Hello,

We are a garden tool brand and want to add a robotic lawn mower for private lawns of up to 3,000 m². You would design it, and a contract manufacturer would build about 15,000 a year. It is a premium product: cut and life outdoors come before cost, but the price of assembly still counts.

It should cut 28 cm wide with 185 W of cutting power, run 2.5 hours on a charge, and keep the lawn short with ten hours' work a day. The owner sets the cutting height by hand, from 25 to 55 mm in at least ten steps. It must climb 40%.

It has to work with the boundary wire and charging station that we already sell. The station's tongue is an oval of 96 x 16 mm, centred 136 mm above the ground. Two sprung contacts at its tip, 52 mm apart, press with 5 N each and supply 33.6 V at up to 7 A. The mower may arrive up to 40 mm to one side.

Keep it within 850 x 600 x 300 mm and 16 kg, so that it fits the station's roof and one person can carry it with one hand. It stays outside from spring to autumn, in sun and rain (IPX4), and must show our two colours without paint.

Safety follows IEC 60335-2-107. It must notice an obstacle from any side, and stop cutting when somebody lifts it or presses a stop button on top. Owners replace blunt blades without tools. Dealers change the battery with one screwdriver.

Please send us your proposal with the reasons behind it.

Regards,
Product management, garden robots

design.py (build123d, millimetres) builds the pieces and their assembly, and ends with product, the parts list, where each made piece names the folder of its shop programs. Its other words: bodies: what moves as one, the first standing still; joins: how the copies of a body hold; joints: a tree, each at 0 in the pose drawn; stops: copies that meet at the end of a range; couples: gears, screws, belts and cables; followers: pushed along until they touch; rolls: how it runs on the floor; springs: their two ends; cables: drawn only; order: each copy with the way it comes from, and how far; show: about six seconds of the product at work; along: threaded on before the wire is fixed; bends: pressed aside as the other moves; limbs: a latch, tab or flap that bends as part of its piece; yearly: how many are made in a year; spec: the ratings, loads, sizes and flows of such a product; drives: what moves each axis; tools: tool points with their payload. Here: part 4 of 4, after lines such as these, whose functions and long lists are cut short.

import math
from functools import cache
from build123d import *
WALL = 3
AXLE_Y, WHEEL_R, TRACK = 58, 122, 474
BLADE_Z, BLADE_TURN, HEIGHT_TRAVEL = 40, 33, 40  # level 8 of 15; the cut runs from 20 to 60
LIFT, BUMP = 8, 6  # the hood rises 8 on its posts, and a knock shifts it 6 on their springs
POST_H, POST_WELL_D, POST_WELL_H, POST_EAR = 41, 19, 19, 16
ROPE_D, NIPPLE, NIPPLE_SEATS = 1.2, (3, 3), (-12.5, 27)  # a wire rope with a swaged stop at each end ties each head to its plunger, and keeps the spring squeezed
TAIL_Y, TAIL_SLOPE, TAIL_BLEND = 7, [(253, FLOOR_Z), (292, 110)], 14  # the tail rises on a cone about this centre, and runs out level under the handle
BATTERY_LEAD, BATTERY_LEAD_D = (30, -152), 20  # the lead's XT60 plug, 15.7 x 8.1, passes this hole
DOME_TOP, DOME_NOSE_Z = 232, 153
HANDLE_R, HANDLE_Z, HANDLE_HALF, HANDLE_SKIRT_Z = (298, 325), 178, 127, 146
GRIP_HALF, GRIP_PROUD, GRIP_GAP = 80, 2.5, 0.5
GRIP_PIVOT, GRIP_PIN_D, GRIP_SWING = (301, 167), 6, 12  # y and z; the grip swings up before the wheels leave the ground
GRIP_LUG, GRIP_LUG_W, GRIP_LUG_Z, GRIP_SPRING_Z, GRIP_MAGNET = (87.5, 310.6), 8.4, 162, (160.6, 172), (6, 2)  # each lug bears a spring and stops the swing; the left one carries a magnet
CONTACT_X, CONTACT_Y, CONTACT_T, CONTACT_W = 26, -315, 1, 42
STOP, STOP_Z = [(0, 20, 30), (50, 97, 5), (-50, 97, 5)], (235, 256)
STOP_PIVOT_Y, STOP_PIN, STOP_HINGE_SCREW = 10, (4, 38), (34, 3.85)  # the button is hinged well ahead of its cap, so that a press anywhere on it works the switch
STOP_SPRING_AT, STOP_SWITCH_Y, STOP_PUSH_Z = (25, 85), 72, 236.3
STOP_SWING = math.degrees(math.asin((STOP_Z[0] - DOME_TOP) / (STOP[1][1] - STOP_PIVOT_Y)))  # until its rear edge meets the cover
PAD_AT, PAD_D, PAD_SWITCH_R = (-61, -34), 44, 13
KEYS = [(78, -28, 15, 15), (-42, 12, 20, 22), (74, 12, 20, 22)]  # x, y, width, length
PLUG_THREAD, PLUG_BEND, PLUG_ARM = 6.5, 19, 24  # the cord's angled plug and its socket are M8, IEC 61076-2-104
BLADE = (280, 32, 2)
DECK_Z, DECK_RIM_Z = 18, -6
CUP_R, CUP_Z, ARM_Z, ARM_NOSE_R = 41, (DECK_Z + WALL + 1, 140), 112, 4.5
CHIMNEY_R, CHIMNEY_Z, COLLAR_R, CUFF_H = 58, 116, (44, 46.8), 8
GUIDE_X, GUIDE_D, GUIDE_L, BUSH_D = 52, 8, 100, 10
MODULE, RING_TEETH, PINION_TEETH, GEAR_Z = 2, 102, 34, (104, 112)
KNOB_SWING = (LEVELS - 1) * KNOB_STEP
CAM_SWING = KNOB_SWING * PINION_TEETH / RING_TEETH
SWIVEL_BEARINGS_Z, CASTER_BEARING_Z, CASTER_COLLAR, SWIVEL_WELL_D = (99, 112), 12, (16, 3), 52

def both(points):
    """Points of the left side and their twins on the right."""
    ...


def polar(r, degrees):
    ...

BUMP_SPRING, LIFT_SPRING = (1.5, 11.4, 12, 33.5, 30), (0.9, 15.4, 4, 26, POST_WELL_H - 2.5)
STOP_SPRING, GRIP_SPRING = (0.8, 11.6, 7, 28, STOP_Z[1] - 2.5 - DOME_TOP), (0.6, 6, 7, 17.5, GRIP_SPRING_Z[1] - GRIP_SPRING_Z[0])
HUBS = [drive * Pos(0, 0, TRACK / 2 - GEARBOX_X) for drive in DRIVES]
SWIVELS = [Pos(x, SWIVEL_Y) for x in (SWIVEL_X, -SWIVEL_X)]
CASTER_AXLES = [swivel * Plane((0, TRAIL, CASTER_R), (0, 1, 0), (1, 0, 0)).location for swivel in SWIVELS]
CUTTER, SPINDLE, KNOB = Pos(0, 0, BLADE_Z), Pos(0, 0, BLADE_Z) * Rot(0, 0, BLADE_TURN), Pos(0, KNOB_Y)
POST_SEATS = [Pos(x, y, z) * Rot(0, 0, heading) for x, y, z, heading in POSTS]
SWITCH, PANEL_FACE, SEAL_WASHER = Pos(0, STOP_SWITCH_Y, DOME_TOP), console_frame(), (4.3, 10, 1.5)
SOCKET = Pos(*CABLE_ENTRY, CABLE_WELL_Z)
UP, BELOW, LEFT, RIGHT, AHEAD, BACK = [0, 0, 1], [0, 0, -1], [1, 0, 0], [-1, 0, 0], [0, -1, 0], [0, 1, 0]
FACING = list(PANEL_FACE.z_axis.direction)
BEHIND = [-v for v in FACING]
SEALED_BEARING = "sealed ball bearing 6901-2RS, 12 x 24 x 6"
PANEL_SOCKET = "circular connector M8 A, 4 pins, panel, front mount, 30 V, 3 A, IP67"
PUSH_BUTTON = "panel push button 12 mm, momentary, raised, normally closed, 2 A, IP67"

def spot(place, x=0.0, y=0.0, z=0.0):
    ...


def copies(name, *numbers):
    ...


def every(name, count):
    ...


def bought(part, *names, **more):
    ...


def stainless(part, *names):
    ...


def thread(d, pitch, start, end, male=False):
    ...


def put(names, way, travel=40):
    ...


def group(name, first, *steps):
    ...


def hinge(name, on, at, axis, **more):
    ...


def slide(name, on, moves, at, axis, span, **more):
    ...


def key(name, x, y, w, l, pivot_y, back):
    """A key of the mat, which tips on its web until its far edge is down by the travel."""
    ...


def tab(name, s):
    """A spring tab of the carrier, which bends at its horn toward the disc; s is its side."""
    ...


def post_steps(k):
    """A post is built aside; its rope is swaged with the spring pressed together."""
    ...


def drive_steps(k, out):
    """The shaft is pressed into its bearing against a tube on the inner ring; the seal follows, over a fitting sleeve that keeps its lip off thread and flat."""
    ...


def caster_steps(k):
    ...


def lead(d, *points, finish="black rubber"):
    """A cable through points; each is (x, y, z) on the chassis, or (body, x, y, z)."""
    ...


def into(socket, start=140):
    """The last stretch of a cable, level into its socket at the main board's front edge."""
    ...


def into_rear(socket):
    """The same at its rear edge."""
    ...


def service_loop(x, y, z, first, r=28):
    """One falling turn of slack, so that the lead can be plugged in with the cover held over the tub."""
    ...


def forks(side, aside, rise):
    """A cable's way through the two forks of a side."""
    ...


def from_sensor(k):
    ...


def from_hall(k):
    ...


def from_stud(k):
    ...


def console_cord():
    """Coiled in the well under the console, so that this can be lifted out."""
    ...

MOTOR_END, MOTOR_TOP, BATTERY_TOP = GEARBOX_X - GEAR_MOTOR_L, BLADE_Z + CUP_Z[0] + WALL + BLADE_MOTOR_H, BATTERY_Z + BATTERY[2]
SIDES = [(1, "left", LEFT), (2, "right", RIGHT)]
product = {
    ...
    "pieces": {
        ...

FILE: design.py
        **bought(PUSH_BUTTON, "Switch plunger", material="stainless steel 304", finish="stainless steel", grams=0.8),
        **bought(PUSH_BUTTON, "Switch nut", material="nickel brass", finish="nickel", grams=1.1, threads=[thread(12, 0.75, (0, 0, 0), (0, 0, 3))]),
        **bought("weldable vent membrane 28 x 0.5 on a PP carrier", "Vent", material="PP", finish="#c9cacb plastic", grams=0.3),
        **bought("rotary shaft seal 12 x 22 x 7, type AS, nbr", "Wheel seal", material="rubber", finish="black rubber", grams=4.1),
        **bought("rotary shaft seal 10 x 22 x 7, type AS, nbr", "Knob seal", material="rubber", finish="black rubber", grams=4.5),
        **bought("flanged plain bush 8 x 10 x 10, flange 15, plastic", "Guide bush", material="filled pa6 with solid lubricant", finish="dark grey plastic", grams=0.55),
        **bought("sealing cord grommet for a 3 mm cable, 12 mm hole in a 3 mm wall", "Grommet", material="rubber", finish="black rubber", grams=1.3, flexible=True),
        **bought("insulated ring tongue for an M4 stud, 1.5 mm2, 19 A", "Ring terminal", material="copper, tinned", finish="tin", grams=0.6),
        **bought("large or penny washer ISO7093 M5, 15 x 1, zinc steel", "Caster washer", "Retainer washer", "Battery washer", "Hinge washer", material="mild steel", finish="zinc steel", grams=1.2),
        **bought("large or penny washer ISO7093 M8, 24 x 2, zinc steel", "Wheel washer", material="mild steel", finish="zinc steel", grams=6.2),
        **bought("sealing washer 4.3 x 10 x 1.5, stainless with a bonded EPDM lip", "Cover washer", "Tail washer", "Handle washer", "Stud washer", material="stainless steel 304", finish="stainless steel", grams=0.5),
        **bought("closed-cell EPDM sponge cord 4 x 4, glued to a ring", "Seal", material="closed-cell EPDM sponge", finish="black rubber", grams=12),
        **bought("closed-cell EPDM sponge cord 1.5 x 1.5, glued to a ring", "Console seal", material="closed-cell EPDM sponge", finish="black rubber", grams=0.5),
        **bought(PANEL_SOCKET, "Console socket", material="nickel brass", finish="nickel", grams=6, threads=[thread(10, 0.75, (0, 0, 0), (0, 0, -12), True), thread(8, 1, (0, 0, 3), (0, 0, -4))]),
        **bought(PANEL_SOCKET, "Socket nut", material="nickel brass", finish="nickel", grams=1, threads=[thread(10, 0.75, (0, 0, 0), (0, 0, 2.5))]),
        **bought("circular cable plug M8 A, 4 pins, angled, 30 V, 3 A, IP67", "Console plug", material="PA6", finish="black plastic", grams=8, threads=[thread(8, 1, (0, 0, PLUG_THREAD), (0, 0, 0), True)]),
        **bought("brass spacer sleeve M4, 4.2 x 8 x 3", "Stud sleeve", material="brass", finish="brass", grams=0.9),
        **bought("compression limiter M5, 5.3 x 7 x 7, stainless", "Deck sleeve", material="stainless steel 304", finish="stainless steel", grams=0.9),
        **bought("swage stop 3 x 3 for 1.2 mm wire rope, stainless", "Rope stop", material="stainless steel 304", finish="stainless steel", grams=0.14),
        **bought("self-adhesive keeper disc 16 x 1 for a magnet", "Keeper", material="stainless steel 430", finish="stainless steel", grams=1.5),
        **bought(SEALED_BEARING, "Bearing inner ring", material="steel", finish="steel", grams=3.5), **bought(SEALED_BEARING, "Bearing outer ring", material="steel", finish="steel", grams=7.5),
        **bought("ISO2338 8x100", "Guide rod"), **bought("MAGNET 6x3", "Lift magnet"), **bought("MAGNET 6x2", "Grip magnet"), **bought("MAGNET 10x3", "Bump magnet", "Console magnet"),
        **bought("ORING 62x1.5", "Motor ring"),
        **bought("TAPPING 2.2x6.5", "Sensor screw", "Hall screw"), **stainless("TAPPING 2.9x9.5", "Post screw", "Console screw", "Clamp screw"),
        **stainless("TAPPING 3.5x13", "Board screw", "Detent screw", "Panel screw", "Funnel screw"), **stainless("TAPPING 4.2x13", "Hood screw", "Hinge screw"),
        **stainless("TAPPING 4.2x16", "Cover screw", "Battery screw", "Handle screw", "Mount screw", "Bumper screw"), **stainless("TAPPING 4.2x25", "Tail screw"), **bought("TAPPING 4.8x13", "Retainer screw"),
        **bought("ISO7380 M4x10", "Gearbox screw"), **stainless("ISO7380 M5x14", "Caster screw", "Deck screw"),  # these three go in with thread locker
        **bought("ISO4017 M12x25", "Blade bolt"),  # the blade turns both ways: the pawls of the carrier's two tabs lock the hand nut
        **stainless("ISO7380 M4x12", "Stud screw"), **bought("ISO10511 M4", "Stud nut"), **bought("ISO7040 M8", "Wheel nut"),
    },
    "bodies": {
        "chassis": ["Tub-1"],
        **{f"{side} wheel": [f"{name}-{k}" for name in ("Wheel", "Wheel hub", "Wheel cap", "Wheel washer", "Wheel nut", "Wheel motor shaft", "Bearing inner ring")] for k, side, _ in SIDES},
        **{f"{side} caster": [f"Caster arm-{k}", f"Swivel spacer-{k}", f"Axle spacer-{k}", *(c for name in ("Caster collar", "Caster washer", "Caster screw") for c in copies(name, 2 * k - 1, 2 * k)),
                              *copies("Bearing inner ring", 2 * k + 1, 2 * k + 2, 2 * k + 5, 2 * k + 6)] for k, side, _ in SIDES},
        **{f"{side} caster wheel": [*copies("Caster half", 2 * k - 1, 2 * k), *copies("Bearing outer ring", 2 * k + 5, 2 * k + 6)] for k, side, _ in SIDES},
        "knob": ["Knob-1", "Knob shaft-1", "Pinion-1"],
        "cam": ["Cam ring-1"],
        "cutter": ["Motor cup-1", "Deck-1", "Blade motor-1", "Motor ring-1", "Bellows-1", *every("Guide bush", 2), *every("Deck sleeve", 4), *every("Deck screw", 4)],
        "blade": ["Blade-1", "Carrier plate-1", "Hand nut-1", "Blade bolt-1", "Blade motor shaft-1"],
        "plungers": [*every("Post plunger", 4), *every("Lift magnet", 2), *every("Bump spring", 4), *every("Rope stop", 4)],  # each of the four can also rise by itself
        "hood": ["Hood-1", "Top panel-1", "Front bumper-1", "Rear bumper-1", "Dock funnel-1", *every("Bump magnet", 2), *every("Post head", 4), *copies("Rope stop", 5, 6, 7, 8), *every("Hood screw", 4),
                 *every("Panel screw", 6), *every("Funnel screw", 2), *every("Bumper screw", 5)],
        "grip": ["Grip-1", "Grip magnet-1"],
        "stop button": ["Stop button-1"],
        "switch plunger": ["Switch plunger-1"],
    },
    "joins": [
        ["Vent-1", "Tub-1", "weld"], ["Grommet-1", "Console base-1", "snap"], ["Knob seal-1", "Cover-1", "press"], ["Grip magnet-1", "Grip-1", "press"],
        *(join for k in (1, 2) for join in ([f"Bump magnet-{k}", "Hood-1", "glue"], [f"Stud sleeve-{k}", "Cover-1", "glue"])),
        *(join for k in (1, 2) for join in ([f"Keeper-{k}", "Cover-1", "glue"], [f"Console magnet-{k}", "Console base-1", "glue"], [f"Console magnet-{k}", f"Keeper-{k}", "magnet"])),
        ["Fascia-1", "Console top-1", "glue"], ["Window-1", "Console top-1", "glue"], ["Display-1", "Console board-1", "solder"],
        ["Knob shaft-1", "Pinion-1", "press"], ["Knob-1", "Knob shaft-1", "press"], ["Blade bolt-1", "Hand nut-1", "press"],
        *([rod_, "Tub-1", "press"] for rod_ in every("Guide rod", 2)), *([bush_, "Motor cup-1", "press"] for bush_ in every("Guide bush", 2)),
        *([f"Bearing outer ring-{k}", "Tub-1", "press"] for k in range(3, 7)), *([f"Bearing outer ring-{k + 6}", f"Caster half-{k}", "press"] for k in range(1, 5)),
        *([f"Bump spring-{k}", f"Post plunger-{k}", "press"] for k in range(1, 5)), ["Bump spring-3", "Post head-3", "press"],  # the other three springs grip their heads alike
        *([f"Caster collar-{k}", f"Caster arm-{(k + 1) // 2}", "press"] for k in range(1, 5)),
        *(join for k in (1, 2) for join in ([f"Bearing outer ring-{k}", f"Motor mount-{k}", "press"], [f"Bearing inner ring-{k}", f"Wheel motor shaft-{k}", "press"], [f"Wheel seal-{k}", f"Motor mount-{k}", "press"],
                                            [f"Wheel cap-{k}", f"Wheel-{k}", "snap"], [f"Caster half-{2 * k - 1}", f"Caster half-{2 * k}", "weld"], [f"Lift magnet-{k}", f"Post plunger-{k}", "press"])),
    ],
    "joints": [
        *(hinge(f"{side} wheel", "chassis", spot(HUBS[k - 1]), LEFT) for k, side, _ in SIDES),
        *(hinge(f"{side} caster", "chassis", spot(SWIVELS[k - 1], z=SWIVEL_BEARINGS_Z[1]), UP) for k, side, _ in SIDES),
        *(hinge(f"{side} caster wheel", f"{side} caster", spot(CASTER_AXLES[k - 1]), LEFT) for k, side, _ in SIDES),
        hinge("knob", "chassis", spot(KNOB, z=GEAR_Z[1]), UP, range=[-KNOB_SWING / 2, KNOB_SWING / 2], holds_by=["Detent spring-1", "Pinion-1"]),  # the second leaf holds alike
        hinge("cam", "chassis", [0, 0, GEAR_Z[1]], UP, range=[-CAM_SWING / 2, CAM_SWING / 2]),
        slide("height", "chassis", "cutter", [GUIDE_X, 0, BLADE_Z + CUP_Z[1]], UP, [-HEIGHT_TRAVEL / 2, HEIGHT_TRAVEL / 2]),
        hinge("blade", "cutter", spot(CUTTER), UP),
        slide("hood lift", "chassis", "plungers", spot(POST_SEATS[0]), UP, [0, LIFT]),
        # The four springs bend, and the hood shifts until its bosses meet the cover's rings. It gives way sideways alike, which is not listed
        slide("hood bump", "plungers", "hood", spot(POST_SEATS[2], z=POST_H / 2), BACK, [-BUMP, BUMP], flexes="Bump spring-3"),
        hinge("grip", "chassis", [GRIP_HALF + WALL / 2, *GRIP_PIVOT], LEFT, range=[0, GRIP_SWING]),
        {**hinge("stop", "chassis", [STOP_HINGE_SCREW[0], STOP_PIVOT_Y, STOP_Z[0]], RIGHT, range=[0, STOP_SWING]), "moves": "stop button"},
        slide("stop switch", "chassis", "switch plunger", spot(SWITCH), BELOW, [0, 1.5]),
    ],
    "stops": [
        {"joint": "height", "at": -HEIGHT_TRAVEL / 2, "between": ["Guide bush-1", "Tub-1"]}, {"joint": "height", "at": HEIGHT_TRAVEL / 2, "between": ["Guide bush-2", "Cover-1"]},
        {"joint": "hood lift", "at": 0, "between": ["Post plunger-1", "Cover-1"]}, {"joint": "hood lift", "at": LIFT, "between": ["Post plunger-1", "Post cap-1"]},
        *({"joint": "hood bump", "at": at, "between": ["Hood-1", "Cover-1"]} for at in (-BUMP, BUMP)),
        {"joint": "grip", "at": 0, "between": ["Grip-1", "Cover-1"]}, {"joint": "grip", "at": GRIP_SWING, "between": ["Grip-1", "Handle-1"]},
        {"joint": "stop", "at": 0, "between": ["Stop button-1", "Cover-1"]},
    ],
    "couples": [{"follows": "cam", "drive": "knob", "ratio": -PINION_TEETH / RING_TEETH, "between": ["Cam ring-1", "Pinion-1"]}],
    "followers": [{"joint": "height", "between": ["Motor cup-1", "Cam ring-1"], "toward": -1}, {"joint": "stop switch", "between": ["Switch plunger-1", "Stop button-1"], "toward": -1}],
    # The direction pad rocks to all four of its switches; it is listed with one axis
    "limbs": [*(key(name, x, y, w, l, y - l / 2 - 2, 0) for name, (x, y, w, l) in zip(("small key", "confirm key", "back key"), KEYS)), key("direction pad", *PAD_AT, PAD_D, PAD_D, PAD_AT[1], -1),
              tab("first tab", 1), tab("second tab", -1)],
    "bends": [[leaf, "Pinion-1"] for leaf in every("Detent spring", 2)],
    "springs": [
        *({"copy": f"Lift spring-{k}", "from": ["plungers", spot(seat, z=-LIFT_SPRING[4])], "to": ["chassis", spot(seat)]} for k, seat in enumerate(POST_SEATS, 1)),
        *({"copy": f"Bump spring-{k}", "from": ["plungers", spot(seat, z=POST_H - WALL - BUMP_SPRING[4])], "to": ["hood", spot(seat, z=POST_H - WALL)]} for k, seat in enumerate(POST_SEATS, 1)),
        *({"copy": f"Post boot-{k}", "from": ["chassis", spot(seat, z=2.5)], "to": ["hood", spot(seat, z=POST_H)]} for k, seat in enumerate(POST_SEATS, 1)),
        *({"copy": f"Stop spring-{k}", "from": ["chassis", [x, y, DOME_TOP]], "to": ["stop button", [x, y, DOME_TOP + STOP_SPRING[4]]]} for k, (x, y) in enumerate(both([STOP_SPRING_AT]), 1)),
        *({"copy": f"Grip spring-{k}", "from": ["grip", [x, y, GRIP_SPRING_Z[0]]], "to": ["chassis", [x, y, GRIP_SPRING_Z[1]]]} for k, (x, y) in enumerate(both([GRIP_LUG]), 1)),
        {"copy": "Bellows-1", "from": ["cutter", spot(CUTTER, z=DECK_Z + WALL)], "to": ["chassis", [0, 0, CHIMNEY_Z]]},
    ],
    "drives": [
        *({"joint": f"{side} wheel", "by": [f"Wheel motor-{k}", f"Wheel motor shaft-{k}"], "rated": 4.5, "peak": 9, "speed": 38 * 6, "brake": False} for k, side, _ in SIDES),
        {"joint": "blade", "by": ["Blade motor-1", "Blade motor shaft-1"], "rated": 0.56, "peak": 1.2, "speed": 3150 * 6, "brake": False},
    ],
    "tools": [{"on": "Blade-1", "at": spot(SPINDLE, BLADE[0] / 2), "payload_kg": 0}],
    "rolls": {"along": AHEAD, "wheels": [*([f"{side} wheel", f"Wheel-{k}"] for k, side, _ in SIDES), *([f"{side} caster wheel", *copies("Caster half", 2 * k - 1, 2 * k)] for k, side, _ in SIDES)]},
    # Rails. 29 V (33.6 V full), 12 A rated, 20 A peak: battery cable 2.5 mm2, XT60 plug, 20 A blade fuse. The dock's 33.6 V, 7 A comes over the two contact wires, a fuse and the charge switch.
    #   Drive rail: 29 V through the 30 A relay; at rest the relay lays it on the brake resistor, so that all three motors are cut off and braked.
    #   12 V 0.3 A: step-down converter, for relay, gate drivers, the motors' Hall sensors and the console's own 3.3 V regulator. 3.3 V 0.5 A: step-down converter, for processor and sensors.
    #   3.3 V standby, for the clock and the wake-up. In hibernation both converters are off; the confirm key or the dock wakes them.
    # Wheel motors, 2 A peak: one three-phase driver each, whose comparator trips on a shunt; an 8-core cable with the Hall sensors.
    # Blade motor, 8 A rated, 16 A peak: six transistors and a shunt; a 3 x 1.5 mm2 cable with an MR30 plug, and a 6-core cable for Hall sensors and thermistor. There is no fan.
    # Stop switch: two wires, in series with the relay's coil. It also clears a latch that keeps the relay off; only the confirm key, on a core of its own, sets that again.
    # Lift and boundary sensors at the front posts: a 4-core cable each. Two three-axis Hall sensors tell the hood's shift, its way and its rise apart, and a third sees the grip swing: a 4-core cable each.
    # Rain pins: two wires to an analogue input. Console: a coiled 4-core cord to the sealed socket, and a short lead from there.
    # The battery is plugged in last. The plugs at the boards, and the wiring inside the bought units, are not drawn
    "cables": [
        lead(7, (*BATTERY_LEAD, BATTERY_TOP), (*BATTERY_LEAD, BATTERY_TOP + 7), (35, -167, 169), (51, -184, 175), *service_loop(74, -160, 174, 270), (98, -174, 162), (106, -144, 153), (106, -110, 142),
             *forks(1, 0, 3.6), (113, 30, 146), (102, 60, 151), (74, 112, 144), *into("battery")),  # with a loop, to lower the battery
        *(lead(4.5, (s * MOTOR_END, AXLE_Y, WHEEL_R + 12), (s * (MOTOR_END - 2), AXLE_Y, WHEEL_R + 12), (s * 81, AXLE_Y + 18, WHEEL_R + 13), *into(f"{side} wheel", 110)) for s, side in ((1, "left"), (-1, "right"))),
        lead(5.5, ("cutter", 14, -8, MOTOR_TOP), ("cutter", 14, -8, 165), ("cutter", 22, 14, 200), (42, 66, 196), (40, 102, 156), *into("blade", 145)),
        lead(3.5, ("cutter", 0, -8, MOTOR_TOP), ("cutter", 0, -8, 165), ("cutter", 8, 14, 200), (24, 66, 196), (22, 102, 156), *into("blade sensors", 145)),
        *(lead(3, *from_sensor(k), (s * 131, -200, 122), (s * 116, -120, 131), *forks(s, 1.7, 8.8), (s * 118, 32, 147), (s * 116, AXLE_Y, 149), (s * 108, 110, 142), *into(f"{side} sensor", 148)) for k, s, side in ((0, 1, "left"), (1, -1, "right"))),
        lead(3, *from_hall(0), *service_loop(-52, -136, 180, 90), (-88, -104, 156), (-106, -84, 141), *forks(-1, -1.7, 5), (-110, 30, 146), (-94, 62, 152), (-54, 112, 144), *into("front hood")),
        lead(3, *from_hall(1), (-92, 66, 198), *service_loop(-80, 112, 172, 315), (-38, 120, 148), *into("rear hood", 144)),
        lead(3, *from_hall(2), (74, 285, 131), *service_loop(44, 278, 130, 90, 15), (25, 288, 124), (13, 275, 133), *into_rear("grip")),
        *(lead(2.6, *from_stud(k), (x - 12, -283 - 3 * k, 146), (-68 - 3 * k, -275 - 3 * k, 143), (-80 - 3 * k, -246, 150), *((-46 - dx, -200 + dy, 164 - j / 2) for j in range(9) for dx, dy in [polar(25 + 3 * k, 45 * j - 45)]),
               (-82 - 3 * k, -180, 152), (-106 - 3 * k, -100, 133), *forks(-1, 3.2 * k - 1.6, 1.5), (-113 - 3 * k, 30, 143), (-100 - 3 * k, 62, 149), (-64 - 3 * k, 114, 142),
               *((p[0] + 2 - 4 * k, *p[1:]) for p in into("dock")), finish=colour) for k, x, colour in ((0, CONTACT_X, "red plastic"), (1, -CONTACT_X, "black plastic"))),
        *(lead(1.4, *from_stud(k + 2), (-2 - 12 * k, 62, 204), *service_loop(-42, 108, 186, 0, 27 + 2 * k), (-18 - 2 * k, 128, 158), *((p[0] + 1 - 2 * k, *p[1:]) for p in into("rain", 148)), finish="blue plastic") for k in (0, 1)),
        *(lead(1.4, spot(SWITCH, 2.5 * s, 0, -23), spot(SWITCH, 2.5 * s, 0, -26), (2 * s - 6, 84, 199), *service_loop(-42, 108, 198, 0, 28 + s), (s - 12, 126, 165), *((p[0] + s, *p[1:]) for p in into("stop", 148)), finish="yellow plastic") for s in (1, -1)),
        lead(3, *console_cord()),
        lead(2.4, spot(SOCKET, z=-15), spot(SOCKET, 0, 2, -19), spot(SOCKET, 0, 10, -21), (-26, 250, 142), *service_loop(-42, 278, 148, 0, 15), (-32, 289, 139), (-44, 292, 138), (-54, 282, 138), *into_rear("console")),
        *(lead(ROPE_D, ("plungers", *spot(seat, z=NIPPLE_SEATS[0] - NIPPLE[1])), ("plungers", *spot(seat, z=14)), ("hood", *spot(seat, z=NIPPLE_SEATS[1] - 1)), ("hood", *spot(seat, z=NIPPLE_SEATS[1] + NIPPLE[1])), finish="stainless steel") for seat in POST_SEATS),
    ],
    "order": [
        {"put": ["Tub-1"]}, put("Vent-1", BELOW), put(every("Guide rod", 2), UP),
        put("Battery-1", BELOW, 60), group("battery cover", "Battery cover-1", put("Battery gasket-1", UP)), put("@battery cover", BELOW, 20), put(every("Battery washer", 2), BELOW, 20), put(every("Battery screw", 4), BELOW, 20),
        *drive_steps(1, LEFT), *drive_steps(2, RIGHT),
        group("bellows", "Bellows-1", put("Bellows clamp-1", BACK), put("Bellows clamp-2", AHEAD)), put("@bellows", BELOW, 80), put(every("Clamp screw", 6), UP),
        put("Cam ring-1", UP, 130), put(every("Retainer washer", 3), UP), put(every("Retainer screw", 3), UP),
        put("Pinion-1", UP, 60), put(every("Detent spring", 2), UP), put(every("Detent screw", 4), UP), put("Knob shaft-1", UP),
        group("cup", "Motor cup-1", put("Guide bush-1", BELOW, 15), put("Guide bush-2", UP), put("Motor ring-1", UP, 150), put(["Blade motor-1", "Blade motor shaft-1"], UP, 150)), put("@cup", UP, 190),
        put("Deck-1", BELOW, 60), put(every("Deck sleeve", 4), BELOW), put(every("Deck screw", 4), BELOW), put("Carrier plate-1", BELOW), put("Blade-1", BELOW),
        group("hand nut", "Hand nut-1", put("Blade bolt-1", BELOW)), put("@hand nut", BELOW),
        *caster_steps(1), *caster_steps(2),
        put("Main board-1", UP), put(every("Board screw", 4), UP), put(every("Sensor board", 2), UP), put(every("Sensor screw", 4), UP),
        group("grip", "Grip-1", put("Grip magnet-1", UP)), group("handle", "Handle-1", put(every("Grip spring", 2), BELOW), put("@grip", BELOW)),
        group("cover", "Cover-1", put("@handle", UP), put(every("Handle washer", 4), BELOW), put(every("Handle screw", 4), BELOW), put("Knob seal-1", UP), put(every("Keeper", 2), FACING),
              put("Console socket-1", UP), put("Socket nut-1", BELOW), put(every("Stud sleeve", 2), UP),
              put(every("Contact", 2), UP), put(every("Stud screw", 4), UP), put(every("Stud washer", 4), BELOW), put(every("Ring terminal", 4), BELOW), put(every("Stud nut", 4), BELOW),
              put(["Stop switch-1", "Switch plunger-1"], UP), put("Switch nut-1", BELOW), put(every("Stop spring", 2), UP),
              put("Stop button-1", UP), put(every("Hinge washer", 2), UP), put(every("Hinge screw", 2), UP),
              put(every("Hall board", 3), BELOW, 120), put(every("Hall screw", 6), BELOW)),
        put("Seal-1", UP), put("@cover", UP, 170), put(every("Cover washer", 12), UP), put(every("Cover screw", 16), UP), put("Tail washer-1", UP), put("Tail screw-1", UP), put("Knob-1", UP),
        *(step for k in range(1, 5) for step in post_steps(k)), put(every("Post screw", 8), UP, 50), put(every("Post boot", 4), UP, 50),
        *(put(f"{name}-{k}", out) for k, _, out in SIDES for name in ("Wheel hub", "Wheel", "Wheel washer", "Wheel nut", "Wheel cap")),
        group("hood", "Hood-1", put(every("Bump magnet", 2), BELOW), put("Top panel-1", UP), put(every("Panel screw", 6), BELOW), put("Dock funnel-1", BACK), put(every("Funnel screw", 2), BELOW)),
        put("@hood", UP, 220), put(every("Hood screw", 4), UP), put(["Front bumper-1", "Rear bumper-1"], BELOW, 120), put(every("Bumper screw", 5), BELOW),
        group("console base", "Console base-1", put([*every("Console magnet", 2), "Grommet-1"], BEHIND)),
        group("console board", "Console board-1", put("Display-1", FACING)),
        group("console", "Console top-1", put("Window-1", FACING), put("Fascia-1", FACING), put("Console seal-1", BEHIND), put("Key mat-1", BEHIND), put("@console board", BEHIND), put("@console base", BEHIND), put(every("Console screw", 4), BEHIND)),
        put("Console plug-1", UP), put("@console", FACING, 70),
    ],
    "show": [
        {"move": {"knob": KNOB_SWING / 2}, "seconds": 1}, {"move": {"knob": -KNOB_SWING / 2}, "seconds": 1},
        {"move": {"roll": 500, "blade": 2160}, "seconds": 2, "steady": True}, {"move": {"hood bump": BUMP, "blade": 2520}, "seconds": 0.3, "steady": True},
        {"move": {"roll": 250, "hood bump": 0, "left caster": 180, "right caster": 180, "blade": 3960}, "seconds": 1.4, "steady": True}, {"move": {"stop": STOP_SWING}, "seconds": 0.4},
        {"move": {"stop": 0, "grip": GRIP_SWING}, "seconds": 0.4},
    ],
    "spec": {"size": [730, 540, 270], "grams": 14000, "volts": 29, "watts": 185, "run_hours": 2.5,
             "work": [{"drive": "knob", "by": "hand", "out": "height", "travel": HEIGHT_TRAVEL, "newtons": 25}],
             "loads": [{"on": "Grip-1", "newtons": 140, "way": way, "at": at} for way, at in ((UP, [0, TAIL_Y + sum(HANDLE_R) / 2 + 3, HANDLE_Z + GRIP_PROUD - WALL]),  # it is lifted by the grip, and carried nose down
                                                                                              (BACK, [0, TAIL_Y + HANDLE_R[1], HANDLE_Z - 18]))]},
}
